Subject: Remote-control tracked launcher, five-in-one building kit

Hello,

We make building-block components on our own lines and supply several toy brands. They now ask for a remote-control kit for children from eight years, from which five models can be built. Please design the first model: a tracked vehicle that fires small shots. We plan 30,000 kits a year.

All building pieces must fit the 8 mm block system: holes and studs at 8.0 mm pitch, 4.8 mm studs, pins and cross axles, plates 3.2 mm and bricks 9.6 mm high, gears of module 1. Children build it by hand, without tools. Anything electrical must reach them closed, and open only with a tool.

The finished model must fit a display bay 220 mm long, 210 mm wide and 160 mm high, and weigh no more than 600 g. It runs indoors on hard floors and short carpet, with at least 10 mm of ground clearance. It should drive at 0.15 m/s or more and turn on the spot.

It must hold at least three shots and fire them one at a time from the handset. Each should land at least 0.3 m ahead, and none may carry more than 0.08 J.

We supply the 2.4 GHz handset. The supply on board is 3.7 V nominal and must last 0.4 hours with everything running. It charges through a USB-C lead, whose grip may measure 12.35 x 6.5 mm, and we would like that to take no more than an hour. EN 71-1 and EN 62115 apply.

Regards,
Product management

---

**What the floor and the shot ask for**

I size the drive at 600 g. Turning on the spot is the hard case, because the tracks scrub sideways. The axles stand 72 mm apart and the grip pads run 116 mm apart across the vehicle. With a friction of 1, the scrub moment is 0.6 × 9.81 × 0.072 / 4 = 0.106 N m. Each track must then push 0.106 / 0.116 = 0.91 N, which is 0.018 N m on a sprocket of 19.6 mm radius.

A shot leaves from a rail whose top is 77 mm above the floor, so it falls for 0.125 s. To land 0.3 m ahead it needs 2.4 m/s.

**Main choices**

| Question | Chosen | Alternative, and why it loses |
|---|---|---|
| Steering | One motor per track | One shared motor cannot drive the tracks in opposite directions without a reversing gearbox |
| Motor position | Lengthwise, with a crown gear | Crosswise, two 38 mm shafts end to end need 76 mm; the module has 36.6 mm inside. Five more holes of width take the side guards from 178 to 218 mm |
| Reduction | 114:1 | Without the outer 3:1 pair, about 0.020 N m is left against the 0.018 needed |
| Track | Clipped links | A moulded belt has one length, which ties the other four models to it |
| Firing | Band, cocked by a crank | A crank that pushes directly moves at 16 mm × 8.2 rad/s = 0.13 m/s |

**Track drive**

Two size 130 motors lie either side of a partition in one closed module, 39.8 mm wide. Each drives stages of 10:28, 13:35, 14:32 and 14:31 at module 0.5. An 8-tooth gear outside then drives the 24-tooth gear on the front axle, two holes ahead. A 12:36 pair has the same ratio, but its wheel would hang 6.5 mm above the floor, where carpet pile may reach the teeth.

- **Torque:** at 0.4 A a motor gives 3.7 V / 1361 rad/s × 0.4 A = 1.1 mN m. Times 114, and with 40% left after five plastic meshes, that is 0.05 N m per track, 2.8 times the need.
- **Speed:** 13,000 / 114 = 114 rpm. Ten links of 12 mm per turn make 0.23 m/s unloaded. The estimated stall of 0.17 N m is for a full cell at 4.2 V. At 3.7 V it is about 0.15 N m, so about 0.15 m/s remains at rated torque.
- **Axle:** each front axle turns in two beams, and its sprocket overhangs the outer one by about 23 mm. At stall the chain pulls 0.17 / 0.0196 = 8.7 N. On a section of 7.0 mm³ that bends the acetal cross at 28 MPa. With about 20 MPa of torsion the combined stress is about 45 MPa, against a yield of about 60. The cross has sharp inner corners, so the peak there must be worked out and the axle tested at stall.

**Making the track sit level and stay on**

Axles can only stand in grid holes. The rear one is a hole higher than the front one, 8 mm, and the sprocket radii of 27.4 and 19.6 mm differ by 7.8 mm. The lower run is therefore level within 0.2 mm.

Twenty-four links close the loop. The path is about 293 mm, or 12.2 mm a link, and slightly less because links cut across the arcs. A 2.4 mm hinge pin in a 2.8 mm hole lets the 12.0 mm pitch stretch to 12.2 mm, so the track runs almost taut. Each pin snaps in through a 2.1 mm slit. Two rails under the link, 6.4 mm apart, straddle the 5.8 mm sprocket teeth.

**Feeding and firing with one motor**

Four three-hole beams are the shots. They slide on two upright axles and rest on the striker. A roller on the crank catches the striker's hook and draws it back against a silicone band. The lowest shot drops onto the rail, the roller sinks under the hook, and the striker throws the shot.

- **Stroke:** the striker must retreat 24 mm to clear the shot. A throw of two holes draws it about 31 mm; one hole on the same axis would give about 22 mm.
- **Drop:** the shot needs 0.04 s to fall 7.7 mm. The striker stays clear for about 60° of crank, or 0.13 s at 78 rpm. The fallen shot's top lies 0.5 mm below the axle ends, so it leaves alone.
- **Band:** I estimate 1.4 N at rest and 3 N cocked, which stores 2.2 N × 0.031 m = 0.07 J. Striker and shot weigh about 9 g, so they reach at most √(2 × 0.07 / 0.009) = 3.9 m/s before friction.
- **Crank:** against the band it needs at most 3 N × 16 mm = 0.048 N m. An N20 gear motor at 130 rpm, through 12:20 bevels, gives 3.7 × 0.4 / 13.6 × 20/12 = 0.18 N m, or about 0.08 after gear losses.

**Supply and leads**

Three motors of 1.5 W draw 4.5 W. A cell of 3.7 V and 0.5 Ah holds 1.85 Wh, enough for 0.41 h of the motors alone. It is taped into a tray under the board, with 0.9 mm left for swelling. The slide switch is rated at 0.3 A, so it works a power transistor. Each motor has its own resettable fuse, which holds 0.4 A.

Three two-core leads leave through soft grommets and end in plugs that stand 7 mm above the power module's lid, where fingers can pull them. No lead crosses a moving joint. The charging window is 6.8 mm high and, after draft, at least 12.4 mm wide.

**Pieces and how they are made**

There are 93 moulded shapes. Even a piece used once per kit is needed 30,000 times a year, and track links 1.44 million times, so all are injection moulded.

| Pieces | Material | What the process asks |
|---|---|---|
| Beams, frames, bricks, fins, sprockets, module shells | ABS, stiff and true to size for stud grip | 0.6° draft; beams part at mid-thickness, and their holes widen both ways |
| Pins, axles, bushes, gears, links | Acetal, for sliding and snapping | Pins lie in the parting; slides core their ends |
| Grip pads, grommets | TPE | The pad's soft barb is stripped from the mould |
| Switch button | Clear PC, so the lamps show | Parted at its inner flange |
| Control board | FR4, 48 x 28 mm | Machine-placed parts |
| Motors, cell, spindles, screws, plugs, band | Bought | – |

**Order of building, and service**

At the factory the left drive shell lies open. Spindles, gears, motors, partition and right shell drop in from above, and four screws close it. The power module closes with two screws, the launcher pod with a catch and two.

The child adds the left sill and track, the deck, the launcher motor, the power module, the crank and the launcher. The right side, guards, fins and magazine follow. A track can be opened at its hinges. To reload, both stop pins are pulled and the magazine head is lifted.

**Check against the brief**

The changes required below are not yet in the model: a shallower tub, a switch on the crank, a wider charging window, and a stronger charger than the present one of 0.3 A.

| Target | Verdict |
|---|---|
| 220 x 210 x 160 mm | Met: 200 x 183 x 141 mm |
| 600 g | Met by estimate: 500 g; to be weighed |
| 8 mm system, no tools for the child | Met in its dimensions; the grip of studs and pins is to be tested |
| Electrical parts closed, opened with a tool | Met for motors, board and cell, in screwed modules; the three motor plugs are drawn by hand. Product management must say whether that is allowed; if not, they need a cover that clips on by hand and opens only with a tool |
| Clearance 10 mm | Met only with the axles at their drawn height, and missed at worst as the tracks turn: 11.4 mm under the power module, 11.6 mm under the rear wheel dishes and 12.5 mm under the two 24-tooth gears, which hang beside the tracks. The rear axle can sink 1.2 mm: 0.2 from the radii, 0.7 over a flat link and 0.3 in the sprocket's notches. That leaves 10.4 mm under the dishes of 43.6 mm diameter; 4 mm more would leave 8.4. The power module's rear edge lies twice as far behind the front axle as the rear axle does, so it would sink 2.4 mm, to 9.0, if the front axle stayed up. Before release the tub must therefore become more than 1 mm shallower, and longer, as its screw posts leave no room for the flatter, longer cell that this needs; the clearance must be measured there too. The 8-tooth gear, with only about 0.4 mm over its axle, is to be tested at stall |
| 0.15 m/s | To be tested: 0.23 m/s unloaded, but only about 0.15 m/s at rated torque, with no margin; if carpet asks that much, a faster motor with a larger fuse is needed |
| Turn on the spot | Met by calculation; carpet to be tested |
| Three shots, fired singly | Four held; single feed to be tested. No sensor stops the crank after one shot, only timing, which drifts as the cell runs down, so the crank needs a switch |
| 0.3 m flight | To be tested |
| 0.08 J | To be tested; the band stores about 0.07 J when the crank cocks it, but about 0.1 J if the striker is pulled back to its stop by hand. The shot takes only part of that: 0.75 cm³ of ABS weighs about 0.8 g, and struck without loss by the 8.2 g striker it gets at most 4 × 0.8 × 8.2 / 9² = 32%, or about 0.03 J |
| 3.7 V, 0.4 h | Voltage met; 0.41 h calculated for the motors alone, which leaves almost nothing for the board: 1.85 Wh / 0.4 h − 4.5 W = 0.125 W. Its draw must be worked out, and a larger cell fitted if it takes more; to be tested |
| 2.4 GHz handset | To be tested |
| USB-C, one hour | The largest grip fits as drawn, with only about 0.1 mm to spare in width. The board's play of 0.1 mm each way can use that up, so the window must be widened; time missed: 0.5 Ah at 0.3 A takes at least 1.7 h. Before release the charger must give well over 0.5 A, because charging slows toward the end, and draw it only from a supply that offers 1.5 A, as a basic USB port gives 0.5 A; the cell must be rated for that current, and the heat in the closed module tested |
| EN 71-1, EN 62115 | To be tested |
| Four further models | To be tested by building them |

**Weak spots that stay open**

- The crank works forward only. Turned backward, it stalls under the hook until its fuse opens, so the controller must never turn it that way.
- The taut track leaves little room for variation in link pitch; the mould must be corrected from the first links measured.
- Shots have only 0.12 mm of play on their axles, so a dirty magazine may stick; guide axles thinned below the head would then be needed.
- The power module begins 20 mm behind the rear axle, so the balance must be checked on the first build. The centre of mass must be worked out before that; if it lies behind that axle, the module must move forward.
- There are no brakes or position sensors. Gear friction stops the vehicle, and any programmed route can run on time alone.

design.py (build123d, millimetres) builds the pieces and their assembly, and ends with product, the parts list, where each made piece names the folder of its shop programs. Part 1 of 3:

FILE: design.py
"""Tracked launcher from a five-in-one remote-control building kit: x to the rear, y to its right, z up."""

import contextlib
import functools
import math

from build123d import *


# Beams, pins and axles of the 8 mm block system
U = 8.0
PLAY, LEAD_IN = 0.2, 0.3
DRAFT, BOSS_DRAFT, SHUT_OFF = 0.6, 0.8, 3.5  # the last where a mould's halves shut on each other
ROOT_R = 0.7  # half a wall, in the inside corners of shells and wheels
BEAM_T, BEAM_W = U - PLAY, 7.6
HOLE, RECESS, RECESS_DEEP, RECESS_LEAN = 4.9, 6.2, 0.8, 0.03
POCKET_DEEP, POCKET_W, POCKET_OFF, POCKET_DRAFT = 2.4, 1.3, 2.05, 2
PIN, PIN_BORE, PIN_RIB, PIN_SHORT, COLLAR = 4.8, 3.15, 4.96, 0.1, 5.9
PIN_LIP, PIN_SLOT, MIDDLE_SLOT = 5.3, 5.2, (2.5, 9.0)
STUB = 4.98  # the stub pin's short end presses into a drafted pin hole
SLOT_W, SLOT_LONG = 1.1, 4.5
NECK, BALL, BALL_OUT = 3.2, 5.8, 5.6
AXLE, AXLE_ARM = 4.78, 1.8
SOCKET, SOCKET_ARM, SOCKET_LAND = 4.74, 1.84, 1.6  # the tips grip, and the flanks carry the torque
BARREL, FLANGE_T = 6.6, 1.0
FORK_ARM, FORK_POCKET = 3.4, (11.0, 1.0, 0.3)

# Bricks, plates and tiles of the 8 mm block system
PLATE, BRICK = 3.2, 9.6
STUD, STUD_H, STUD_BORE, GRIP = 4.8, 1.7, 3.0, 0.02  # a hand must part the studs, so their moulds are fitted to about 0.01
TOP_WALL = 1.2
BRICK_HOLE_Z = BRICK - U / 2
SLOPE_TIP = 2.1
VENT_HIGH, VENT_LOW, VENT_PITCH, VENT_W = 6.4, 2.6, 3.5, 2.2
GRILLE_SLOT, FOOT_GROOVE = 1.6, 0.3
BRACKET_STUD_Z = 7.0

# Gears of the kit: module 1
WHEEL_TEETH, PINION_TEETH = 24, 8
BEVEL_TEETH, BEVEL_PINION_TEETH = 20, 12
PRESSURE_ANGLE, ADDENDUM, DEDENDUM = 20, 0.9, 1.2
KIT_BACKLASH = 0.12
BEVEL_FRONT, BEVEL_BACK, BEVEL_R, BEVEL_GROOVE = 4.1, 8.3, 10.2, (3.4, 7.6)
BEVEL_PINION_FRONT, BEVEL_PINION_BACK, BEVEL_PINION_R, BEVEL_PINION_GROOVE = 7.6, 11.9, 6.6, (3.3, 4.9)

# Tracks
LINKS, LINK_PITCH, LINK_W, LINK_LONG = 24, 12.0, 38.0, 11.1
LINK_UNDER, LINK_T, RIB_H, RIB_W = 2.4, 1.2, 0.9, 0.9
BAR, BAR_LONG, HINGE_PIN, HINGE_HOLE = 3.8, 8.8, 2.4, 2.8  # inside the hinge
CHEEK, CHEEK_T, CHEEK_GAP, CHEEK_ROOT = 5.4, 2.2, 9.2, 8.6
CHEEK_SLIT, CHEEK_THROAT, CHEEK_FLARE = 2.1, 1.2, 30  # the pin spreads the slit by 0.3, over a lead-in
GUIDE_GAP, GUIDE_LONG, GUIDE_DOWN, GUIDE_FLARE = 6.4, 9.5, 1.4, 5  # two rails under each link straddle the sprocket's teeth
LINK_RIB_OFF, RING_BORE = LINK_LONG / 2 - 1.2, 5.8
PAD, PAD_TOP, PAD_TIP, PAD_BARB = 7.6, 5.8, 1.2, 0.35
FRONT_TEETH, FRONT_R, REAR_TEETH, REAR_R = 10, 19.6, 14, 27.4
SPROCKET_W, TOOTH_W, DRUM_UNDER, NOTCH, NOTCH_FLARE = 15.8, 5.8, 2.8, 4.4, 26  # under the links
SPROCKET_HOLES_R = 9.7
FRONT_AXLE, REAR_AXLE, TRACK_J = (1, -6), (10, -5), 8.25  # in holes
FIRST_HINGE = 163  # degrees from the rear, on the front sprocket
TRACK_SPLIT = (6, 19)  # the hinges, counted from that one over the top, at which a track is closed
DISH, DISH_H, DISH_J = 43.6, 5.6, 9.3

# Bonnet and fins
BONNET_L, BONNET_W, BONNET_H, BONNET_R, BONNET_FLAT, BONNET_FALL = 64.0, 24.0, 2 * BRICK, 75.6, 16.0, 7.2
SKIN, SKIRT, ARCH_AT = 1.4, 2.3, (-15, 15.6)
FIN_EDGE, FIN_LAND, FIN_HEM = ((44.8, 17.8), (12, 23.6)), 0.7, 2.3  # the slanting edge, its land, and how far the skin stops short of the base's sides
FIN_OUTLINE = ((0.1, 24), (0.1, FIN_HEM), (20, FIN_HEM), (20, 0.1), (52.4, 0.1), (55.6, 3.6), *FIN_EDGE, (12, 24))
FIN_H, FIN_FLAT, FIN_SKIN = 2 * U - PLAY / 2, U / 2, 1.1
FIN_R = ((2 * U) ** 2 + (FIN_H - U / 2) ** 2 - (BEAM_W / 2) ** 2) / (2 * (FIN_H - U / 2 - BEAM_W / 2))  # it runs into the round of the base's far corner
FIN_CORNER, FIN_DIMPLE_AT, FIN_DIMPLE, FIN_DIMPLE_DEEP = 1.2, (12.5, 5), 4.4, 0.1
FIN_BASE_HOLES = ((4, 4), (12, 4), (20, 4), (4, 12))
FIN_RIB_HOLES, FIN_TAB, FIN_WELL = (20, 28, 36), (12, 20), 8.0

# Drive module, about its output axis
OUTPUT = (3, -6)  # in holes
CASE_X, CASE_Y, CASE_W, CASE_WALL, PARTITION = (-20.6, 67.9), (-12.0, 20.0), 19.9, 1.6, 1.6
CASE_PINS = ((-8, 8), (0, 8), (-8, 0), (32, 8))
CASE_CHIN = 10.0
CASE_SCREWS = ((-10.2, -6.6), (-13.5, 15.4), (32, 15.4), (54, 15.4))
CASE_STUDS = 8
CASE_SCREW, CASE_SCREW_LONG, SCREW_SEAT, PILOT_END = 2.2, 9.5, 3.0, 8.5
GEAR_M, GEAR_BACKLASH, MOTOR_SHIFT = 0.5, 0.07, 0.3
MOTOR_TEETH, CROWN_TEETH, FIRST_TEETH, SECOND_TEETH, OUTPUT_TEETH = 10, (28, 13), (35, 14), (32, 14), 31
CROWN_Z, FIRST_Z, SECOND_Z, OUTPUT_Z = (1.3, 4.0, 6.4), (1.2, 3.1, 6.3), (3.7, 5.7, 8.8), (1.0, 6.3, 8.6)
CROWN_R = (6.9, 7.8)
THRUST_HUB, THRUST_Z = 3.9, PARTITION / 2 + PLAY  # a gear bears on its hub, 0.6 clear of the next one's face
TRAIN_ANGLE = 56
SPINDLE, SPINDLE_LONG, OUTPUT_SPINDLE_LONG, GEAR_BORE, OUTPUT_HUB = 2.0, 34, 20, 2.1, 7.2
SPINDLE_SEAT, SPINDLE_LAND = 2.1, 2.0  # a spindle slips into the right shell, and is pressed into a parallel land at the floor of the left one's hole
SECOND_GAP, FIRST_GAP = GEAR_M * (OUTPUT_TEETH + SECOND_TEETH[1]) / 2, GEAR_M * (SECOND_TEETH[0] + FIRST_TEETH[1]) / 2
SECOND_AT = (SECOND_GAP * math.cos(math.radians(TRAIN_ANGLE)), SECOND_GAP * math.sin(math.radians(TRAIN_ANGLE)))
TRAIN_FALL = math.degrees(math.asin(SECOND_AT[1] / FIRST_GAP))
FIRST_AT = (SECOND_AT[0] + FIRST_GAP * math.cos(math.radians(TRAIN_FALL)), 0)
CROWN_AT = (FIRST_AT[0] + GEAR_M * (FIRST_TEETH[0] + CROWN_TEETH[1]) / 2, 0)
MOTOR_D, MOTOR_FLAT, MOTOR_L, MOTOR_SHAFT, MOTOR_SHAFT_LONG = 20.1, 15.1, 25.0, 9.5, 38.0  # size 130 motor
MOTOR_BOSS, MOTOR_BOSS_L, MOTOR_CAP, MOTOR_CAP_L = 6.15, 1.6, 10.0, 2.3
MOTOR_X, MOTOR_Z = CROWN_AT[0] + 12, (PARTITION + MOTOR_FLAT + PLAY) / 2
MOTOR_PINION_Z, KNURL = (3.5, MOTOR_SHAFT), 2.06  # the pinion is pressed flush with the shaft's end
SADDLES, SADDLE_SHORT = ((MOTOR_X - (CASE_WALL + PLAY) / 2, MOTOR_BOSS), (MOTOR_X + MOTOR_L + (CASE_WALL + PLAY) / 2, MOTOR_CAP)), 1.0
LIP_LONG, LIP_T, LIP_H, LIP_TAPER, LIPS_X = 6.0, 1.5, 1.5, 10, (-2, 43)  # they centre each shell on the partition
LEAD_Y, LEAD_SLOT, LEAD, GROMMET_LIP = 15.6, (3.6, 2.0), 1.0, 0.8

# Power module, about a grid point in its seam
HUB_AT = (16, 0.5, -6)  # in holes
HUB_X, HUB_W, HUB_HIGH, HUB_DEEP, HUB_WALL = (-27.9, 23.9), 4 * U - PLAY, 12.0, 14.0, 1.4
HUB_PINS, HUB_STUDS_X, HUB_SCREWS, HUB_SCREW = (-24, 8), 4, ((-23.8, 0), (19.8, 0)), 2.2
BOARD_X, BOARD_W, BOARD_T = (-26.0, 22.0), 28.0, 1.2
CELL, CELL_X, CELL_LEAD_Y, CELL_TAPE = (32.0, 25.0, 7.0), -1.4, -7.0, (20, 16, 0.5)  # size 702530, 2 longer with its protection
TRAY, TRAY_TOP, TRAY_T, TRAY_WALL = (35.0, 28.6), -3.2, 1.0, 1.2  # 1.0 under the solder tails; it leaves the cell 0.9 to swell
TRAY_POSTS_X, TRAY_POST_Y, TRAY_POST, TRAY_PEG = (-10.2, 14.0), 11.8, 3.0, 1.8
PORT_X, PORTS_Y, CELL_PORT_AT, TROUGH_X, TROUGH_W = -15.0, (-8.0, 0.0, 8.0), (-23.35, 8.6), (-19.0, -5.0), 29.0
PORT, PLUG, PLUG_SEAT = (4.5, 5.9, 6.0), (3.3, 4.8, 6.8), 1.2  # JST PH, two poles
POLE_PITCH, POLE_OFF, TAIL, TAIL_LONG, TAIL_HOLE = 2.0, 0.55, 0.5, 3.4, 0.75  # JST PH
PLUG_GRIP, PLUG_TOP, PLUG_LEAD_Z = (6.4, 7.4), 19.0, 14.0  # a motor plug stands 7 over the lid, for the fingers
LEAD_BEND, TRACK_LOOP, POD_LOOP = 3 * LEAD, (-6.0, 15.2), (-8.5, 14.1)  # the leads' slack lies round the plugs, so that each can be drawn
USB_Y, USB_W, WINDOW_H, USB_SILL = 8.2, 12.6, 6.2, 0.6  # the window takes the largest grip of a USB-C plug, 12.35 x 6.5
SWITCH_AT, SWITCH_X, SWITCH_W, SWITCH_H, SWITCH_RUN = (19.1, -8.2), (-1.0, 1.6), 6.7, 1.4, 1.5  # slide switch PCM12
LEVER_END, LEVER_W, LEVER_T = 3.15, 1.3, 0.8
BUTTON_W, BUTTON_FLANGE, BUTTON_RIB = 6.4, 10.0, 2.0
HUB_WINDOWS = ((USB_Y, USB_W), (SWITCH_AT[1], BUTTON_W + SWITCH_RUN))

# Launcher motor pod
POD_AT, POD_LEVEL, POD_H, POD_AXIS = (6.5, -4), 3, 16.8, 10.4
N20, N20_FACE, N20_SHAFT, N20_FLAT, N20_OUT = (24.0, 12.0, 10.0), 8.6, 3.0, 1.0, 7.0  # N20 gear motor
POD_SOCKET, POD_NECK, POD_SOCKET_X = 7.0, 5.2, (9.5, 14.8, 23.8)
POD_SCREWS, POD_SCREW, POD_SCREW_LONG = ((12, -4.8), (12, 4.8)), 1.4, 6
POD_FLOOR, POD_RIM, POD_ROOM, POD_LID, POD_NOTCH = 2.0, POD_H - TOP_WALL, (36.8, 12.8), (37.4, 13.4), 5.2
CATCH_X, CATCH_Z, CATCH_T, CATCH_BARB, CATCH_NOSE = -18.2, 5.3, 1.2, 0.6, 1.5  # it holds the lid's front end down

# Launcher
CRANK_AT = (13, -1)  # in holes
CRANK_THROW, CRANK_ANGLE = 2, 194  # in holes, and degrees from the rear
STRIKER_OFF, STRIKER_RUN, SHOTS = (-0.38, -0.3), 40.7, 4
BAND_RING, BAND_D, BAND_J = 24, 1.4, -1.71  # the ring is 80 round and sits at 112: it pulls 1.4 N, and 3 N when cocked
RAIL_Z = -FRONT_AXLE[1] * U + FRONT_R + PAD_TOP
DECK_K = -3.5

SUB, CUT_TO = Mode.SUBTRACT, Mode.INTERSECT
ON_FLOOR = (Align.CENTER, Align.CENTER, Align.MIN)
X, Y, Z = Vector(1, 0, 0), Vector(0, 1, 0), Vector(0, 0, 1)
SIDES = (-1, 1)


# ---------------------------------------------------------------- features that many pieces share


def lean(height, draft=DRAFT):
    return abs(height) * math.tan(math.radians(draft))


def facing(origin, way):
    """A place whose z axis points along way."""
    return Plane(origin, x_dir=Y if abs(way.X) > 0.5 else X, z_dir=way).location


def turned(*outline):
    """A solid of revolution about z through (radius, z) corners."""
    with BuildPart() as body:
        with BuildSketch(Plane.XZ):
            Polygon(*outline, align=None)
        revolve(axis=Axis.Z)
    return body.part


def post(d, start, end, grow=False, draft=DRAFT):
    """A drafted round of diameter d at start, which narrows (or grows) toward end."""
    return turned((0, start), (d / 2, start), (d / 2 + lean(end - start, draft) * (1 if grow else -1), end), (0, end))


def block(x, y, start, end, draft=DRAFT):
    """A drafted block over the spans x and y at start, which narrows toward end."""
    with BuildPart() as body:
        with BuildSketch(Plane.XY.offset(start)):
            with Locations((sum(x) / 2, sum(y) / 2)):
                Rectangle(x[1] - x[0], y[1] - y[0])
        extrude(amount=end - start, taper=draft)
    return body.part


def lead_in(d, mouth, way):
    """The chamfer at the mouth of a hole of diameter d, which goes in toward way along z."""
    return turned((0, mouth), (d / 2 + LEAD_IN, mouth), (d / 2 - LEAD_IN, mouth + 2 * way * LEAD_IN), (0, mouth + 2 * way * LEAD_IN))


def eased(body, radius):
    """A body that stands on its open face, the one nearest z = 0, with all its other edges rounded."""
    with BuildPart() as part:
        add(body)
        mouth = min(part.faces(), key=lambda face: abs(face.center().Z))
        fillet(part.edges() - mouth.edges(), radius)
    return part.part


def span(size, middle=0.0):
    return middle - size / 2, middle + size / 2


@functools.cache
def pin_hole(layers=1):
    """A pin hole, drafted from its middle, with a recess at each mouth."""
    mouth = layers * U / 2
    step = mouth - PLAY / 2 - RECESS_DEEP
    half = ((HOLE / 2 + lean(step), step), (RECESS / 2 - RECESS_LEAN, step), (RECESS / 2, mouth), (0, mouth))
    return turned((HOLE / 2, 0), *half, *((r, -z) for r, z in half[::-1]))


@functools.cache
def side_hole(deep=U - RECESS_DEEP):
    """A pin hole cored from one side, downward from the grid plane z = 0. The pin's lip springs out behind the wall."""
    step = RECESS_DEEP + PLAY / 2
    draft = lean(deep - step) if deep > U / 2 else 0
    return turned((0, 0), (RECESS / 2, 0), (RECESS / 2 - RECESS_LEAN, -step), (HOLE / 2 + draft, -step), (HOLE / 2, -deep), (0, -deep))


def cross(tips, arm):
    with BuildSketch() as section:
        Rectangle(2 * tips, arm)
        Rectangle(arm, 2 * tips)
        Circle(tips / 2, mode=CUT_TO)
    return section.sketch


@functools.cache
def axle_hole(*mouths, waist=0.0):
    """A cross hole along z that grips an axle on a parallel land at its waist and opens toward each mouth."""
    with BuildPart() as hole:
        for mouth in mouths:
            flare = abs(mouth - waist) - SOCKET_LAND
            arm = span(SOCKET_ARM + 2 * lean(flare))
            with BuildPart(mode=Mode.PRIVATE) as half:
                add([block(span(U), arm, 0, flare), block(arm, span(U), 0, flare)])
                add(post(SOCKET + 2 * lean(flare), 0, flare), mode=CUT_TO)
                extrude(half.faces().sort_by(Axis.Z)[-1], SOCKET_LAND)
            with Locations(Location((0, 0, mouth), (180 * (mouth > waist), 0, 0))):
                add(half.part)
    return hole.part


@functools.cache
def underside(nx, ny, deep):
    """The room under a brick, whose walls and tubes pinch the studs of the piece below."""
    with BuildPart() as room:
        with BuildSketch():
            Rectangle((nx - 1) * U + STUD - GRIP, (ny - 1) * U + STUD - GRIP)
        extrude(amount=deep, taper=DRAFT)
        if ny > 1:
            with GridLocations(U, U, nx - 1, ny - 1):
                add(post(U * math.sqrt(2) - STUD + GRIP, 0, deep, grow=True), mode=SUB)
                add(post(STUD - GRIP, 0, deep))
        elif nx > 1:
            with GridLocations(U, U, nx - 1, 1):
                add(post(U - STUD + GRIP, 0, deep, grow=True), mode=SUB)
    return room.part


@functools.cache
def stud(hollow=False):
    with BuildPart() as knob:
        Cylinder(STUD / 2, STUD_H, align=ON_FLOOR)
        chamfer(knob.edges().sort_by(Axis.Z)[-1], 0.3)
        if hollow:
            Cylinder(STUD_BORE / 2, STUD_H, align=ON_FLOOR, mode=SUB)
    return knob.part


# ---------------------------------------------------------------- beams, frames and blocks


@functools.cache
def pockets():
    """The four hollows that core a beam out between two holes."""
    with BuildPart() as hollows:
        for s in SIDES:
            with BuildSketch(Plane.XY.offset(s * BEAM_T / 2)):
                with Locations((0, POCKET_OFF), (0, -POCKET_OFF)):
                    Rectangle(U / 2, POCKET_W)
                with Locations((-U / 2, 0), (U / 2, 0)):
                    Circle(BEAM_W / 2, mode=SUB)
            extrude(amount=-s * POCKET_DEEP, taper=POCKET_DRAFT)
    return hollows.part


def beam(*legs, keyed=()):
    """A beam whose legs run between grid holes; the holes named in keyed are cross holes."""
    rows = [[(i * U, j * U) for i in range(a[0], b[0] + 1) for j in range(a[1], b[1] + 1)] for a, b in legs]
    holes = sorted({hole for row in rows for hole in row})
    with BuildPart() as part:
        for row in rows:
            with BuildSketch():
                with Locations((Vector(row[0]) + Vector(row[-1])) / 2):
                    SlotCenterToCenter((len(row) - 1) * U, BEAM_W, rotation=90 * (row[0][0] == row[-1][0]))
            extrude(amount=BEAM_T / 2, both=True, taper=DRAFT)
        for row in rows:
            with Locations([Location((Vector(a) + Vector(b)) / 2, 90 * (a[0] == b[0])) for a, b in zip(row, row[1:])]):
                add(pockets(), mode=SUB)
        with Locations([hole for hole in holes if hole not in keyed]):
            add(pin_hole(), mode=SUB)
        for hole in keyed:
            with Locations(hole):
                add(axle_hole(-U / 2, U / 2), mode=SUB)
    return part.part


def straight(holes):
    return beam(((0, 0), (holes - 1, 0)))


def make_beam_1():
    with BuildPart() as ring:
        with BuildSketch():
            Circle(BEAM_W / 2)
        extrude(amount=BEAM_T / 2, both=True, taper=DRAFT)
        add(pin_hole(), mode=SUB)
    return ring.part


def make_beam_2():
    return straight(2)


def make_beam_3():
    return straight(3)


def make_beam_4():
    return straight(4)


def make_beam_5():
    return straight(5)


def make_beam_7():
    return straight(7)


def make_beam_9():
    return straight(9)


def make_beam_11():
    return straight(11)


def make_beam_13():
    return straight(13)


def make_beam_15():
    return straight(15)


def make_l_beam_3x5():
    return beam(((0, 0), (4, 0)), ((0, 0), (0, 2)))


def make_l_beam_2x4():
    return beam(((0, 0), (3, 0)), ((0, 0), (0, 1)))


def make_t_beam():
    return beam(((0, -1), (0, 1)), ((0, 0), (2, 0)))


def make_crank():
    return beam(((0, 0), (CRANK_THROW, 0)), keyed=((0, 0),))


def frame_side_holes():
    """Mouth and outward direction of each hole that lies in the plane of the 5 x 7 frame."""
    return [((i * U, 2 * U + s * 2.5 * U, 0), s * Y) for i in (1, 3, 5) for s in SIDES] + [((3 * U + s * 3.5 * U, j * U, 0), s * X) for j in (1, 2, 3) for s in SIDES]


def make_frame():
    with BuildPart() as frame:
        with BuildSketch():
            with Locations((3 * U, 2 * U)):
                RectangleRounded(6 * U + BEAM_W, 4 * U + BEAM_W, BEAM_W / 2)
        extrude(amount=BEAM_T / 2, both=True, taper=DRAFT)
        for s in SIDES:
            with BuildSketch(Plane.XY.offset(s * BEAM_T / 2)):
                with Locations((3 * U, 2 * U)):
                    Rectangle(6 * U - BEAM_W, 4 * U - BEAM_W)
                for at, way in frame_side_holes():
                    with Locations(Vector(at) - way * U):
                        Rectangle(RECESS + PLAY, 2 * (RECESS_DEEP + PLAY), rotation=90 * abs(way.X))
            extrude(amount=-s * BEAM_T / 2, taper=DRAFT, mode=SUB)
        with Locations([(i * U, j * U) for i in (0, 2, 4, 6) for j in (0, 4)]):
            add(pin_hole(), mode=SUB)
        with Locations([facing(at, way) for at, way in frame_side_holes()]):
            add(side_hole(), mode=SUB)
    return frame.part


def cross_block(holes):
    """Pin holes along z in a row, and at its end a cross hole along y."""
    end = holes * U
    with BuildPart() as part:
        with BuildSketch():
            Circle(BEAM_W / 2)
            Rectangle(end + U, BEAM_W, align=(Align.MIN, Align.CENTER))
        extrude(amount=BEAM_T / 2, both=True, taper=DRAFT)
        with BuildSketch(Plane.XZ):
            with Locations(((end - U) / 2, 0)):
                SlotCenterToCenter(end + U, BEAM_T)
        extrude(amount=U, both=True, mode=CUT_TO)
        with Locations([(i * U, 0) for i in range(holes)]):
            add(pin_hole(), mode=SUB)
        with Locations(facing((end, 0, 0), Y)):
            add(axle_hole(-U / 2, U / 2), mode=SUB)
    return part.part


def make_cross_block_2():
    return cross_block(1)


def make_cross_block_3():
    return cross_block(2)


def make_head_block():
    """Holds the magazine's two axles along y, and is pinned through its middle."""
    with BuildPart() as part:
        with BuildSketch(Plane.XZ.offset(BEAM_T / 2 - TOP_WALL), Plane.XZ.offset(-BEAM_T / 2)):
            SlotCenterToCenter(2 * U, BEAM_W)
        extrude(amount=TOP_WALL)
        Box(2 * U, BEAM_T, SOCKET_ARM)
        Box(BEAM_W - 2 * PLAY, BEAM_T, BEAM_W)
        add(pin_hole(), mode=SUB)
        with Locations([facing((s * U, 0, 0), Y) for s in SIDES]):
            Cylinder((BARREL + PLAY) / 2, BEAM_T)
            add(axle_hole(-U / 2, U / 2), mode=SUB)
        with Locations((-U, 0), (U, 0)):
            Box(SLOT_W, SLOT_LONG, U, mode=SUB)
        with BuildSketch():
            Rectangle(4 * U, BEAM_T)
        extrude(amount=U / 2, both=True, taper=DRAFT, mode=CUT_TO)
    return part.part


def t_block_pocket():
    """The hollow between a T block's ears, over the round head of its column."""
    with BuildPart() as pocket:
        with BuildSketch(Plane.YZ.offset(-BEAM_W / 4 - PLAY)):
            Rectangle(2 * U - BEAM_W / 2, BEAM_T - 2 * TOP_WALL)
            with Locations((-U, 0), (U, 0)):
                Circle(BEAM_W / 2, mode=SUB)
        extrude(amount=-U / 2)
        Cylinder(BEAM_W / 2, U, mode=SUB)
    return pocket.part


def make_t_block():
    """A column of three pin holes along z, with an ear on each side of the first, drilled along the column."""
    with BuildPart() as part:
        with BuildSketch():
            Rectangle(BEAM_T, 4 * U)
        extrude(amount=BEAM_T / 2, both=True, taper=DRAFT)
        with BuildSketch(Plane.YZ):
            SlotCenterToCenter(2 * U, BEAM_W)
        extrude(amount=U, both=True, mode=CUT_TO)
        with BuildSketch():
            with Locations((U, 0)):
                SlotCenterToCenter(2 * U, BEAM_W - PLAY / 2)
        extrude(amount=BEAM_T / 2, both=True, taper=DRAFT)
        add(t_block_pocket(), mode=SUB)
        with Locations([(i * U, 0) for i in range(3)] + [facing((0, s * U, 0), X) for s in SIDES]):
            add(pin_hole(), mode=SUB)
    return part.part


def connector(ways):
    """A pin hole along z with an axle socket toward each of the ways."""
    with BuildPart() as part:
        with BuildSketch():
            Circle(BEAM_W / 2)
        extrude(amount=BEAM_T / 2, both=True, taper=DRAFT)
        with Locations([facing((0, 0, 0), way) for way in ways]):
            Cylinder(BEAM_W / 2 - PLAY, 1.5 * U - PLAY / 2, align=ON_FLOOR)
            add(axle_hole(1.5 * U, waist=U / 2), mode=SUB)
        with Locations([way * (U + PLAY) for way in ways]):
            Box(SLOT_LONG, SLOT_W, U, mode=SUB)
        add(pin_hole(), mode=SUB)
    return part.part


def make_end_connector():
    return connector((X,))


def make_straight_connector():
    return connector((X, -X))


def make_fork():
    """Carries both bevel gears: the small one's axle through the base, the large one's through the arms."""
    half = 1.5 * U - PLAY / 2
    with BuildPart() as fork:
        with BuildSketch():
            with Locations((1.5 * U, 0)):
                Rectangle(4 * U - PLAY, 2 * half)
        extrude(amount=BEAM_W / 2, both=True, taper=DRAFT)
        with BuildSketch(Plane.XZ):
            with Locations((U / 2, 0)):
                SlotCenterToCenter(3 * U, BEAM_W)
        extrude(amount=2 * U, both=True, mode=CUT_TO)
        for s in SIDES:
            add(block((BEAM_T / 2, 4 * U), span(2 * (half - FORK_ARM)), s * BEAM_W / 2, 0), mode=SUB)
        with Locations([(1.4 * U, a * (half - FORK_ARM + FORK_POCKET[1] + PLAY), b * (BEAM_W - FORK_POCKET[2]) / 2) for a in SIDES for b in SIDES]):
            Box(*FORK_POCKET, mode=SUB)
        with Locations(facing((-U / 2, 0, 0), -X)):
            add(side_hole(U + PLAY), mode=SUB)
        with Locations([facing((0, s * U, 0), -X) for s in SIDES]):
            add(axle_hole(U / 2, waist=-U / 2), mode=SUB)
        with Locations([facing((i * U, s * 1.5 * U, 0), s * Y) for i in (1, 2) for s in SIDES]):
            add(side_hole(FORK_ARM + 2 * PLAY), mode=SUB)
    return fork.part


# ---------------------------------------------------------------- pins, axles and bushes


def pin_bore(mouth, waist=0.0):
    return post(PIN_BORE, mouth, waist)


@functools.cache
def lip():
    """A bead with a ramp on each side, 45 degrees to come out. It fades toward the slit, where the prong can't give."""
    foot, r = U - RECESS_DEEP - PLAY / 2, PIN_LIP / 2
    crest = foot + r - PIN / 2
    with BuildPart() as bead:
        add(turned((0, foot - PLAY), (PIN / 2 - PLAY, foot - PLAY), (r, crest), (r, crest + 0.1), (PIN / 2 - 0.05, U - PIN_SHORT), (0, U - PIN_SHORT)))
        with BuildSketch():
            SlotOverall(PIN_LIP + 0.1, PIN - 0.1)
        extrude(amount=U, mode=CUT_TO)
    return bead.part


@functools.cache
def prong(layers, ribs=True):
    """One end of a pin, up from the collar. Its slit tip snaps into the far recess of the last layer; a middle layer sits on the ribs."""
    tip = layers * U - PIN_SHORT
    with BuildPart() as end:
        add(turned((0, 0), (COLLAR / 2, 0), (COLLAR / 2, RECESS_DEEP), (PIN / 2, RECESS_DEEP), (PIN / 2, tip), (0, tip)))
        if ribs:
            with BuildSketch(Plane.XY.offset(RECESS_DEEP)):
                Circle(PIN_RIB / 2)
                Rectangle(U, RIB_W, mode=CUT_TO)
            extrude(amount=tip - RECESS_DEEP - 0.5)
        with Locations((0, 0, (layers - 1) * U)):
            add(lip())
        with Locations((0, 0, tip)):
            Box(SLOT_W, U, 2 * PIN_SLOT, mode=SUB)
        if layers > 1:
            with Locations((0, 0, MIDDLE_SLOT[0])):
                Box(SLOT_W, U, MIDDLE_SLOT[1] - MIDDLE_SLOT[0], align=ON_FLOOR, mode=SUB)
    return end.part


def pin(below, above, ribs=True):
    middle = (above - below) * U / 2
    with BuildPart() as part:
        add(prong(above, ribs))
        add(prong(below, ribs), rotation=(180, 0, 0))
        add([pin_bore(above * U, middle), pin_bore(-below * U, middle)], mode=SUB)
    return part.part


def make_pin():
    return pin(1, 1)


def make_long_pin():
    return pin(1, 2)


def make_smooth_pin():
    return pin(1, 1, ribs=False)


def make_long_smooth_pin():
    return pin(1, 2, ribs=False)


def make_half_pin():
    with BuildPart() as part:
        add(prong(1), rotation=(180, 0, 0))
        add(stud())
        add([pin_bore(-U), pin_bore(STUD_H)], mode=SUB)
    return part.part


def make_stub_pin():
    with BuildPart() as part:
        add(prong(1), rotation=(180, 0, 0))
        add(turned((0, 0), (COLLAR / 2, 0), (COLLAR / 2, RECESS_DEEP), (STUB / 2, RECESS_DEEP), (STUB / 2, FORK_ARM - LEAD_IN), (PIN / 2 - PLAY / 2, FORK_ARM), (0, FORK_ARM)))
        add([pin_bore(-U), post(STUD_BORE, FORK_ARM, 0)], mode=SUB)
    return part.part


def make_ball_pin():
    with BuildPart() as part:
        add(prong(1), rotation=(180, 0, 0))
        Cylinder(COLLAR / 2, RECESS_DEEP, align=ON_FLOOR)
        Cylinder(NECK / 2, BALL_OUT, align=ON_FLOOR)
        with Locations((0, 0, BALL_OUT)):
            Sphere(BALL / 2)
        add([pin_bore(-U, -RECESS_DEEP), post(NECK / 2, -RECESS_DEEP, BALL_OUT + 1)], mode=SUB)
    return part.part


def shank(start, end):
    """A length of cross axle with eased ends."""
    r, ease = AXLE / 2, 0.5
    with BuildPart() as part:
        extrude(Plane.XY.offset(start) * cross(AXLE, AXLE_ARM), amount=end - start)
        add(turned((0, start), (r - ease, start), (r + ease, start + 2 * ease), (r + ease, end - 2 * ease), (r - ease, end), (0, end)), mode=CUT_TO)
    return part.part


def make_axle_pin():
    with BuildPart() as part:
        add(prong(1), rotation=(180, 0, 0))
        add(shank(-RECESS_DEEP, U - PLAY))
        add(pin_bore(-U, -1), mode=SUB)
    return part.part


def axle(holes):
    return shank(PLAY / 2, holes * U - PLAY / 2)


def make_axle_4():
    return axle(4)


def make_axle_7():
    return axle(7)


def make_axle_8():
    return axle(8)


def make_stop_axle():
    with BuildPart() as part:
        add(axle(9))
        Cylinder(COLLAR / 2, RECESS_DEEP, align=ON_FLOOR)
    return part.part


def spool(start, end):
    """The outside of a bush: a barrel between two flanges."""
    r, waist = BEAM_W / 2, BARREL / 2
    return turned((0, start), (r, start), (r, start + FLANGE_T), (waist, start + FLANGE_T), (waist, end - FLANGE_T), (r, end - FLANGE_T), (r, end), (0, end))


def make_bush():
    with BuildPart() as bush:
        add(spool(*span(BEAM_T)))
        add(axle_hole(-U / 2, U / 2), mode=SUB)
        Box(SLOT_W, U, SLOT_LONG, mode=SUB)
    return bush.part


def make_half_bush():
    with BuildPart() as bush:
        add(spool(*span(U / 2 - PLAY)))
        add(axle_hole(-U / 4, U / 4), mode=SUB)
    return bush.part


def make_stop_pin():
    """A long pin with a bush for a handle."""
    with BuildPart() as part:
        add(prong(2), rotation=(180, 0, 0))
        add(spool(0, U - PLAY))
        add([axle_hole(U, waist=1.0), pin_bore(-2 * U)], mode=SUB)
        with Locations((0, 0, U / 2)):
            Box(SLOT_W, U, SLOT_LONG, mode=SUB)
    return part.part


# ---------------------------------------------------------------- bricks, plates and tiles


def brick(nx, ny, high):
    with BuildPart() as part:
        add(block(span(nx * U - PLAY), span(ny * U - PLAY), 0, high))
        add(underside(nx, ny, high - TOP_WALL), mode=SUB)
        with Locations((0, 0, high)), GridLocations(U, U, nx, ny):
            add(stud())
    return part.part


def tile(nx, ny):
    """A groove round its foot takes a fingernail."""
    with BuildPart() as part:
        add(block(span(nx * U - PLAY), span(ny * U - PLAY), FOOT_GROOVE, PLATE))
        Box(nx * U - PLAY - 2 * FOOT_GROOVE, ny * U - PLAY - 2 * FOOT_GROOVE, FOOT_GROOVE, align=ON_FLOOR)
        add(underside(nx, ny, PLATE - TOP_WALL), mode=SUB)
    return part.part


def make_plate_1x1():
    return brick(1, 1, PLATE)


def make_plate_1x2():
    return brick(2, 1, PLATE)


def make_plate_1x3():
    return brick(3, 1, PLATE)


def make_plate_1x4():
    return brick(4, 1, PLATE)


def make_plate_2x3():
    return brick(3, 2, PLATE)


def make_plate_2x4():
    return brick(4, 2, PLATE)


def make_plate_2x6():
    return brick(6, 2, PLATE)


def make_plate_2x10():
    return brick(10, 2, PLATE)


def make_plate_4x6():
    return brick(6, 4, PLATE)


def make_tile_1x1():
    return tile(1, 1)


def make_tile_1x2():
    return tile(2, 1)


def make_tile_1x3():
    return tile(3, 1)


def make_tile_1x4():
    return tile(4, 1)


def make_tile_2x3():
    return tile(3, 2)


def make_brick_1x1():
    return brick(1, 1, BRICK)


def make_brick_2x4():
    return brick(4, 2, BRICK)


def make_jumper_plate():
    with BuildPart() as part:
        add(make_tile_1x2())
        with Locations((0, 0, PLATE)):
            add(stud(hollow=True))
    return part.part


def make_grille():
    with BuildPart() as part:
        add(make_tile_1x2())
        with Locations([(0, s * GRILLE_SLOT, PLATE - TOP_WALL) for s in SIDES]):
            Box(2 * U, GRILLE_SLOT - PLAY, PLATE, align=ON_FLOOR, mode=SUB)
    return part.part


def make_holed_brick_1x2():
    """A brick one stud wide with two pin holes across it."""
    with BuildPart() as part:
        add(block(span(2 * U - PLAY), span(U - PLAY), 0, BRICK))
        add(underside(2, 1, PLATE - PLAY), mode=SUB)
        with Locations([facing((s * U / 2, 0, BRICK_HOLE_Z), Y) for s in SIDES]):
            Cylinder(BEAM_W / 2 - PLAY, STUD + 1)
            add(pin_hole(), mode=SUB)
        with Locations((0, 0, BRICK)), GridLocations(U, U, 2, 1):
            add(stud(hollow=True))
    return part.part


def ramp(nx, drop=0.0):
    """All that lies under a curved slope, which falls from brick height to its tip at -x."""
    half = nx * U / 2
    with BuildPart() as body:
        with BuildSketch(Plane.XZ):
            with BuildLine():
                TangentArc((half, BRICK - drop), (-half, SLOPE_TIP - drop), tangent=(-1, 0))
                Polyline((-half, SLOPE_TIP - drop), (-half, -1), (half, -1), (half, BRICK - drop))
            make_face()
        extrude(amount=2 * U, both=True)
    return body.part


def curved_slope(nx, ny):
    with BuildPart() as room:
        add(underside(nx, ny, BRICK))
        add(ramp(nx, TOP_WALL), mode=CUT_TO)
        if ny > 1:
            walls = [face for face in room.faces().filter_by(GeomType.PLANE) if face.center().Z > PLAY]
            fillet({edge for wall in walls for edge in wall.edges() if edge.center().Z > PLAY}, TOP_WALL / 2)
    with BuildPart() as part:
        add(block(span(nx * U - PLAY), span(ny * U - PLAY), 0, BRICK + 1))
        add(ramp(nx), mode=CUT_TO)
        add(room.part, mode=SUB)
    return part.part


def make_nose_strip():
    return curved_slope(4, 1)


def make_upper_bumper():
    return curved_slope(3, 1)


def make_lower_bumper():
    return curved_slope(3, 2)


def make_vent_slope():
    with BuildPart() as part:
        add(block(span(2 * U - PLAY), span(U - PLAY), 0, VENT_HIGH))
        with BuildSketch(Plane.XZ):
            Polygon((-U, 0), (U, 0), (U, VENT_HIGH), (-U, VENT_LOW), align=None)
        extrude(amount=U, both=True, mode=CUT_TO)
        add(underside(2, 1, STUD_H + PLAY / 2), mode=SUB)
        with GridLocations(VENT_PITCH, U, 4, 1):
            add(block(span(VENT_W), span(STUD - PLAY), VENT_HIGH, STUD_H + PLAY / 2), mode=SUB)
    return part.part


def make_round_tile():
    with BuildPart() as part:
        add(post(2 * U - PLAY, 0, PLATE))
        with BuildSketch():
            with GridLocations(U, U, 2, 2):
                Circle((STUD - GRIP) / 2)
            with PolarLocations(U, 4, 45):
                Rectangle(STUD, STUD - 1)
        extrude(amount=PLATE - TOP_WALL, mode=SUB)
        add(post(HOLE, 0, PLATE, grow=True), mode=SUB)
    return part.part


POINT_OUTLINE = ((U - 0.1, U - 0.1), (-U, U - 0.1), (-2 * U + 0.5, 0.6), (-2 * U + 0.5, -0.6), (-U, 0.1 - U), (U - 0.1, 0.1 - U))
WEDGE_OUTLINE = ((1.5 * U - 0.1, 2 * U - 0.1), (0.1 - 1.5 * U, U - 0.1), (0.1 - 1.5 * U, 0.1 - U), (1.5 * U - 0.1, 0.1 - 2 * U))


def slab(outline, high):
    with BuildPart() as body:
        with BuildSketch():
            Polygon(*outline, align=None)
        extrude(amount=high, taper=DRAFT)
    return body.part


def make_pointed_tile():
    with BuildPart() as part:
        add(slab(POINT_OUTLINE, PLATE))
        add(underside(2, 2, PLATE - TOP_WALL), mode=SUB)
        with BuildSketch():
            with Locations([Location((-1.5 * U, s * U / 2), s * 45) for s in SIDES]):
                Rectangle(STUD + PLAY, STUD + PLAY)
        extrude(amount=PLATE - TOP_WALL, mode=SUB)
    return part.part


def make_wedge_plate():
    with BuildPart() as part:
        add(slab(WEDGE_OUTLINE, PLATE))
        add(underside(3, 2, PLATE - TOP_WALL), mode=SUB)
        with BuildSketch():
            with Locations([(i * U, s * 1.75 * U) for i in (-1, 0, 1) for s in SIDES]):
                Rectangle(STUD + PLAY, U + 1)
        extrude(amount=PLATE - TOP_WALL, mode=SUB)
        with Locations((0, 0, PLATE)), GridLocations(U, U, 3, 2):
            add(stud())
    return part.part


def make_nose_bracket():
    """A brick seven studs long, with an apron of studs toward -y for the bumper and a hollow stud at each end."""
    half, front = 3.5 * U - PLAY / 2, PLAY / 2 - U
    with BuildPart() as part:
        add(brick(7, 2, BRICK))
        with BuildSketch(Plane.YZ):
            Polygon((front, BRICK), (front, BRACKET_STUD_Z - 1.5 * U), (front + SKIN - PLAY, BRACKET_STUD_Z - 1.5 * U), (front + SKIN, 0), (front + SKIN, BRICK), align=None)
        extrude(amount=half, both=True)
        with Locations([facing((i * U, front, BRACKET_STUD_Z - row * U), -Y) for i in range(-3, 4) for row in (0, 1)]):
            add(stud())
        with Locations([facing((s * (half - PLAY), 0, BRACKET_STUD_Z), s * X) for s in SIDES]):
            add(stud(hollow=True))
    return part.part


# ---------------------------------------------------------------- bonnet and fins


@functools.cache
def bonnet_crown(drop):
    """All that lies under the bonnet's skin lowered by drop: a flat back and a falling flank, swept down to the nose."""
    start, top = BONNET_L / 2 - BONNET_FLAT, BONNET_H - drop
    fall = BONNET_FALL / (BONNET_W - U)
    with BuildSketch(Plane.YZ.offset(start)) as section:
        Polygon((-1, top), (U, top), (BONNET_W + 2, top - fall * (BONNET_W + 2 - U)), (BONNET_W + 2, -2 * U), (-1, -2 * U), align=None)
    with BuildPart() as body:
        extrude(section.sketch, amount=BONNET_FLAT + 2)
        revolve(section.sketch, Axis((start, 0, BONNET_H - BONNET_R), -Y), 50)
    return body.part


def bonnet_body(inset=0.0):
    edge, slant = PLAY / 2 + inset, inset * math.sqrt(2)
    front, rear = edge - BONNET_L / 2, BONNET_L / 2 - edge
    outline = ((rear, edge), (rear, BONNET_W - edge), (BONNET_W - U - BONNET_L / 2 - edge + slant, BONNET_W - edge), (front, U + edge - slant), (front, edge))
    with BuildPart() as body:
        add(slab(outline, BONNET_H + 1))
        add(bonnet_crown(inset), mode=CUT_TO)
    return body.part


def bonnet_arch():
    """The opening under the bonnet's flank."""
    with BuildPart() as arch:
        add(block((ARCH_AT[0], BONNET_L / 2 + SKIN), (ARCH_AT[1], BONNET_W + SKIN), 0, BONNET_H, SHUT_OFF))
        add(bonnet_crown(SKIRT), mode=CUT_TO)
    return arch.part


@functools.cache
def make_right_bonnet():
    with BuildPart() as room:
        add(bonnet_body(SKIN))
        with Locations((-2.5 * U, U / 2), (3.5 * U, U / 2)):
            add(post(STUD + 2 * TOP_WALL, 0, BONNET_H, grow=True), mode=SUB)
            add(post(STUD - GRIP, 0, BONNET_H))
        add(bonnet_crown(SKIN), mode=CUT_TO)
    with BuildPart() as bonnet:
        add(bonnet_body())
        add([room.part, bonnet_arch()], mode=SUB)
        with Locations([Location((n * U - BONNET_L / 2, (n + 1) * U), 45) for n in (0.55, 1.5)]):
            Box(STUD, 2 * PLATE, 2 * SKIN, mode=SUB)
        with Locations([(i * U, U / 2, BONNET_H) for i in (2.5, 3.5)]):
            add(stud())
    return bonnet.part


def make_left_bonnet():
    with BuildPart() as bonnet:
        add(mirror(make_right_bonnet(), Plane.XZ, mode=Mode.PRIVATE))
    return bonnet.part


@functools.cache
def fin_vault(drop):
    """All that lies under a fin's skin lowered by drop: flat at the straight edge, then one arc that runs into the round of the base's far corner."""
    centre, corner, r = Vector(FIN_FLAT, FIN_H - FIN_R), Vector(FIN_BASE_HOLES[2]), BEAM_W / 2 - drop
    top, blend, side = (FIN_FLAT, FIN_H - drop), corner + (corner - centre).normalized() * r, corner + (r, 0)
    with BuildPart() as body:
        with BuildSketch(Plane.YZ):
            with BuildLine():
                RadiusArc(top, blend, FIN_R - drop)
                RadiusArc(blend, side, r)
                if drop:
                    Polyline(side, (side.X, -1), (-3 * U, -1), (-3 * U, top[1]), top)
                else:
                    RadiusArc(side, corner - (0, r), r)
                    Polyline(corner - (0, r), (-3 * U, corner.Y - r), (-3 * U, top[1]), top)
            make_face()
        extrude(amount=10 * U, both=True)
    return body.part


def fin_bevel():
    """What is taken from under the slanting edge, so that it ends square to the skin."""
    tip, root = (Vector(x, y, FIN_H - FIN_R + math.sqrt(FIN_R**2 - (y - FIN_FLAT) ** 2) - FIN_LAND) for x, y in FIN_EDGE)
    along = (tip - root).normalized()
    with BuildPart() as bevel:
        with BuildSketch(Plane(root, x_dir=Z.cross(along), z_dir=along)):
            Polygon((1, 1), (-U / 2, -U / 2), (1, -U / 2), align=None)
        extrude(amount=6 * U)
    return bevel.part


def fin_holes():
    """The places of the holes in a fin's base, and in its rib."""
    return [facing((0, y, z), -X) for y, z in FIN_BASE_HOLES], [facing((x, 0, 1.5 * U), -Y) for x in FIN_RIB_HOLES]


def fin_well():
    """The pin hole through the tab, and the well in the skin that leads to it."""
    with BuildPart() as well:
        with Locations(FIN_TAB):
            add(post(FIN_WELL, U - PLAY / 2, FIN_H, grow=True))
        with Locations((*FIN_TAB, U / 2)):
            add(pin_hole())
    return well.part


def fin_pocket():
    """The three-cornered hollow between the base's holes and the skin."""
    with BuildPart() as pocket:
        with BuildSketch(Plane.YZ.offset(-1)):
            Polygon((U + PLAY, U + PLAY), (2.1 * U, U + PLAY), (U + PLAY, 1.75 * U), align=None)
        extrude(amount=U - 1, taper=DRAFT)
    return pocket.part


@functools.cache
def make_left_fin():
    """One skin runs from the base over the pin tab to the tip. Under it, the gap between base and tab takes a pin's lip."""
    deep, edge = U - RECESS_DEEP - PLAY / 2, PLAY / 2
    with BuildPart() as base:
        with BuildSketch(Plane.YZ):
            with Locations((2 * U, U)):
                RectangleRounded(3 * U + BEAM_T, U + BEAM_T, BEAM_T / 2)
        extrude(amount=U)
        add(fin_vault(0), mode=CUT_TO)
        with BuildSketch(Plane.XZ):
            Polygon((edge, 0), (deep - lean(2 * U), 0), (deep, 2 * U), (edge, 2 * U), align=None)
        extrude(amount=-4 * U, mode=CUT_TO)
    with BuildPart() as rib:
        with BuildSketch(Plane.XZ):
            with Locations((FIN_RIB_HOLES[1], 2 * U)):
                RectangleRounded(2 * U + BEAM_T, U + BEAM_T, BEAM_T / 2)
        extrude(amount=-U)
        with BuildSketch(Plane.YZ):
            Polygon((edge, U), (deep - lean(U), U), (deep, 2 * U), (edge, 2 * U), align=None)
        extrude(amount=6 * U, mode=CUT_TO)
        add(fin_vault(0), mode=CUT_TO)
        with BuildSketch(Plane.XZ):
            with Locations((FIN_RIB_HOLES[0], 1.5 * U)):
                Rectangle(U, U, align=(Align.MAX, Align.MIN))
                Circle(BEAM_T / 2, mode=SUB)
        extrude(amount=-FIN_HEM, mode=SUB)
    with BuildPart() as cup:
        with Locations(FIN_TAB):
            add(post(FIN_WELL + 2 * TOP_WALL, deep - PLAY, FIN_H, grow=True))
        add(fin_vault(FIN_SKIN / 2), mode=CUT_TO)
    with BuildPart() as fin:
        with BuildSketch(Plane.XY.offset(FIN_HEM)) as outline:
            Polygon(*FIN_OUTLINE, align=None)
            fillet(outline.vertices().filter_by_position(Axis.X, 5 * U, 8 * U), FIN_CORNER)
        extrude(amount=FIN_H)
        add(fin_vault(0), mode=CUT_TO)
        add([fin_vault(FIN_SKIN), fin_bevel()], mode=SUB)
        add([base.part, rib.part, cup.part])
        with Locations((*FIN_DIMPLE_AT, FIN_H - FIN_DIMPLE_DEEP)):
            Cone(FIN_DIMPLE / 2 - 0.5, FIN_DIMPLE / 2 + 0.5, 2 * FIN_DIMPLE_DEEP, align=ON_FLOOR, mode=SUB)
        with Locations(FIN_TAB):
            add([post(BEAM_W + edge, U / 2, end) for end in (edge, U - edge)])
        add(fin_well(), mode=SUB)
        with Locations(sum(fin_holes(), [])):
            add(side_hole(), mode=SUB)
        add(fin_pocket(), mode=SUB)
    return fin.part


def make_right_fin():
    with BuildPart() as fin:
        add(mirror(make_left_fin(), Plane.XZ, mode=Mode.PRIVATE))
    return fin.part


# ---------------------------------------------------------------- gears


def polar(r, angle):
    return r * math.cos(angle), r * math.sin(angle)


def half_tooth(module, teeth, r, backlash, shift=0.0):
    """Half the angle that an involute tooth takes up at radius r."""
    alpha = math.radians(PRESSURE_ANGLE)
    there = math.acos(min(module * teeth / 2 * math.cos(alpha) / r, 1))
    return (math.pi / 2 + 2 * shift * math.tan(alpha) - backlash / module) / teeth + math.tan(alpha) - alpha - math.tan(there) + there


def gear_face(module, teeth, backlash, shift=0.0):
    """An involute gear with a tooth on +x."""
    pitch = module * teeth / 2
    root, tip = pitch - (DEDENDUM - shift) * module, pitch + (ADDENDUM + shift) * module
    start = max(root, pitch * math.cos(math.radians(PRESSURE_ANGLE)))
    flank = [(r, half_tooth(module, teeth, r, backlash, shift)) for r in (root, start, (start + tip) / 2, tip)]
    edges = []
    for n in range(teeth):
        middle = 2 * math.pi * n / teeth
        up, down = ([polar(r, middle + s * half) for r, half in flank] for s in SIDES)
        edges += [Edge.make_three_point_arc(*up[1:]), Edge.make_line(up[3], down[3]), Edge.make_three_point_arc(*down[1:])]
        edges.append(Edge.make_line(down[0], polar(root, middle + 2 * math.pi / teeth - flank[0][1])))
        if start > root:
            edges += [Edge.make_line(up[0], up[1]), Edge.make_line(down[0], down[1])]
    return Face(Wire(edges))


def teeth_between(start, end, teeth, shift=0.0):
    """A length of gearbox teeth."""
    return Solid.extrude(gear_face(GEAR_M, teeth, GEAR_BACKLASH, shift).moved(Pos(0, 0, start)), Z * (end - start))


def kit_gear(teeth):
    """A gear of the kit, its teeth bevelled at both ends."""
    face, tip, half = max(teeth / 2 - DEDENDUM - 1, BEAM_W / 2), teeth / 2 + 1, BEAM_T / 2
    with BuildPart() as gear:
        extrude(gear_face(1, teeth, KIT_BACKLASH).moved(Pos(0, 0, -half)), amount=BEAM_T, dir=Z)
        add(turned((0, -half), (face, -half), (tip, -1.2), (tip, 1.2), (face, half), (0, half)), mode=CUT_TO)
        add(axle_hole(-U / 2, U / 2), mode=SUB)
    return gear.part


def make_gear_8():
    return kit_gear(PINION_TEETH)


def make_gear_24():
    with BuildSketch() as hollow:
        Circle(WHEEL_TEETH / 2 - 3.4)
        Circle(BEAM_W / 2 + 1, mode=SUB)
        with PolarLocations(U, 4):
            Rectangle(2 * U, SKIN, mode=SUB)
    with BuildPart() as gear:
        add(kit_gear(WHEEL_TEETH))
        with BuildSketch(Plane.XY.offset(BEAM_T / 2), Plane.XY.offset(-BEAM_T / 2)):
            add(hollow.sketch)
        extrude(amount=BEAM_T / 2 - 1, both=True, mode=SUB)
    return gear.part

def bevel_teeth(teeth, mate):
    """Straight bevel teeth whose apex is the origin; they spread toward -z."""
    cone = math.atan2(teeth, mate)
    virtual = teeth / math.cos(cone)
    flank = []
    for rise in (-1.0, -0.3, 0.3, 0.85):
        r, depth = teeth / 2 + rise * math.cos(cone), mate / 2 - rise * math.sin(cone)
        flank.append((r / depth, half_tooth(1, virtual, virtual / 2 + rise, KIT_BACKLASH) * (virtual / 2 + rise) / r))
    corners = [(spread, 2 * math.pi * n / teeth + s * half) for n in range(teeth) for s in SIDES for spread, half in flank[::-s]]
    return Solid.make_loft([Wire.make_polygon([(*polar(spread * depth, angle), -depth) for spread, angle in corners]) for depth in (3, 13)], ruled=True)


def back_groove(inner, outer, back):
    """A groove that cores out a gear's back"""
    return turned((inner, back), (outer, back), (outer - RECESS_LEAN, back + RECESS_DEEP), (inner + RECESS_LEAN, back + RECESS_DEEP))


def make_bevel_20():
    with BuildPart() as gear:
        add(turned((0, -BEVEL_BACK), (BEVEL_R, -BEVEL_BACK), (BEVEL_R, -BEVEL_FRONT), (0, -BEVEL_FRONT)))
        add(bevel_teeth(BEVEL_TEETH, BEVEL_PINION_TEETH), mode=CUT_TO)
        add(post(2 * (BEVEL_PINION_FRONT - 0.5), -BEVEL_BACK + 2, -BEVEL_FRONT))
        add(axle_hole(-BEVEL_BACK, waist=-BEVEL_FRONT), mode=SUB)
        add(back_groove(*BEVEL_GROOVE, -BEVEL_BACK), mode=SUB)
    return gear.part


def make_bevel_12():
    with BuildPart() as gear:
        add(turned((0, -BEVEL_PINION_BACK), (BEVEL_PINION_R, -BEVEL_PINION_BACK), (BEVEL_PINION_R, -BEVEL_PINION_FRONT), (0, -BEVEL_PINION_FRONT)))
        add(bevel_teeth(BEVEL_PINION_TEETH, BEVEL_TEETH), mode=CUT_TO)
        with Locations((0, 0, -BEVEL_PINION_BACK)):
            Cylinder(BEVEL_PINION_R + PLAY, FLANGE_T, align=ON_FLOOR)
        add(axle_hole(-BEVEL_PINION_BACK, waist=-BEVEL_PINION_FRONT), mode=SUB)
        add(back_groove(*BEVEL_PINION_GROOVE, -BEVEL_PINION_BACK), mode=SUB)
    return gear.part


# ---------------------------------------------------------------- tracks


def make_track_link():
    """The hinge bar lies on y at the origin, the cheeks that clip onto the next link one pitch along x; the tread faces +z."""
    middle, tread, end = LINK_PITCH / 2, LINK_UNDER + LINK_T, (LINK_PITCH + LINK_LONG) / 2
    clip_y, mouth = (CHEEK_GAP + CHEEK_T) / 2, CHEEK_SLIT / 2 + lean(CHEEK - CHEEK_THROAT, CHEEK_FLARE)
    with BuildSketch() as hinge_room:
        with Locations((LINK_PITCH, 0)):
            Rectangle(BAR + 1.2, CHEEK_GAP)
        with Locations((0, -clip_y), (0, clip_y)):
            Rectangle(CHEEK, CHEEK_T + 2 * PLAY)
    with BuildPart() as link:
        with BuildSketch(Plane.XY.offset(tread)):
            with Locations((middle, 0)):
                Circle(STUD / 2)
                Rectangle(RIB_W, 2 * U)
                with Locations((-LINK_RIB_OFF, 0), (LINK_RIB_OFF, 0)):
                    Rectangle(RIB_W, LINK_W)
                with Locations((0, -U), (0, U)):
                    Circle(BEAM_W / 2)
                with Locations([Location((a * 1.3, b * (LINK_W / 2 - 4.4)), a * b * 17) for a in SIDES for b in SIDES]):
                    Rectangle(RIB_W, U + 0.6)
            with Locations((middle - LINK_RIB_OFF, 0)):
                Rectangle(BAR + 1.2, CHEEK_GAP, mode=SUB)
            add(hinge_room.sketch, mode=SUB)
            with Locations((RIB_W / 2 - BAR / 2, 0)):
                Rectangle(RIB_W, BAR_LONG)
            with Locations([(0, s * (BAR_LONG - RIB_W) / 2) for s in SIDES]):
                Rectangle(BAR, RIB_W)
        extrude(amount=RIB_H)
        with BuildSketch(Plane.XY.offset(LINK_UNDER)):
            with Locations((middle, 0)):
                Rectangle(LINK_LONG, LINK_W)
            add(hinge_room.sketch, mode=SUB)
            Rectangle(BAR, BAR_LONG)
        extrude(amount=LINK_T)
        with BuildSketch(Plane.XZ):
            Circle(BAR / 2)
            Rectangle(BAR, LINK_UNDER, align=(Align.CENTER, Align.MIN))
        extrude(amount=BAR_LONG / 2, both=True)
        Cylinder(HINGE_PIN / 2, CHEEK_GAP + 2 * CHEEK_T, rotation=(90, 0, 0))
        with BuildSketch(Plane.XZ.offset(CHEEK_GAP / 2), Plane.XZ.offset(-CHEEK_GAP / 2 - CHEEK_T)):
            Polygon((CHEEK_ROOT, -GUIDE_DOWN), (end, -GUIDE_DOWN), (end, LINK_UNDER), (CHEEK_ROOT, LINK_UNDER), align=None)
            with Locations((LINK_PITCH, 0)):
                Circle(CHEEK / 2)
                Circle(HINGE_HOLE / 2, mode=SUB)
                Rectangle(CHEEK_SLIT, CHEEK, align=(Align.CENTER, Align.MAX), mode=SUB)
                Polygon((-mouth, -CHEEK), (mouth, -CHEEK), (CHEEK_SLIT / 2, -CHEEK_THROAT), (-CHEEK_SLIT / 2, -CHEEK_THROAT), align=None, mode=SUB)
        extrude(amount=CHEEK_T)
        with BuildSketch(Plane.YZ):
            for s in SIDES:
                toe = GUIDE_GAP / 2 + lean(LINK_UNDER + GUIDE_DOWN, GUIDE_FLARE)
                Polygon(*((s * GUIDE_GAP / 2, LINK_UNDER), (s * toe, -GUIDE_DOWN), (s * BAR_LONG / 2, -GUIDE_DOWN), (s * BAR_LONG / 2, LINK_UNDER))[::s], align=None)
        extrude(amount=GUIDE_LONG)
        with Locations([(CHEEK_ROOT, s * (BAR_LONG + CHEEK_GAP) / 4, -GUIDE_DOWN) for s in SIDES]):
            Box(GUIDE_LONG - CHEEK_ROOT, PLAY, LINK_UNDER + GUIDE_DOWN, align=(Align.MIN, Align.CENTER, Align.MIN))
        with BuildSketch(Plane.YZ.offset(LINK_PITCH - CHEEK / 2 - 0.3)):
            for s in SIDES:
                Polygon((s * clip_y, 0.8), (s * 1.5 * U, LINK_UNDER), (s * clip_y, LINK_UNDER), align=None)
        extrude(amount=RIB_W)
        add(block(span(BAR - 2 * RIB_W), span(BAR_LONG - 2 * RIB_W), tread, HINGE_PIN / 2), mode=SUB)
        with Locations([(middle, s * U, LINK_UNDER) for s in SIDES]):
            Cylinder(STUD / 2, LINK_T, align=ON_FLOOR, mode=SUB)
        with Locations([(middle, s * U, tread) for s in SIDES]):
            Cylinder(RING_BORE / 2, RIB_H, align=ON_FLOOR, mode=SUB)
    return link.part


def make_grip_pad():
    """Its stem snaps through a link's hole, and its head sits on the ring round it."""
    seat, r, tip = LINK_UNDER + LINK_T + RIB_H, STUD / 2, LINK_UNDER - PAD_TIP
    stem = ((0, tip), (r - PAD_BARB, tip), (r + PAD_BARB, LINK_UNDER - PAD_BARB), (r + PAD_BARB, LINK_UNDER), (r, LINK_UNDER), (r, seat))
    with BuildPart() as pad:
        add(turned(*stem, (PAD / 2, seat), (PAD / 2, seat + 0.6), (PAD / 2 - 1.2, PAD_TOP), (0, PAD_TOP)))
        fillet(pad.edges().sort_by(Axis.Z)[-1], 1.5)
    return pad.part
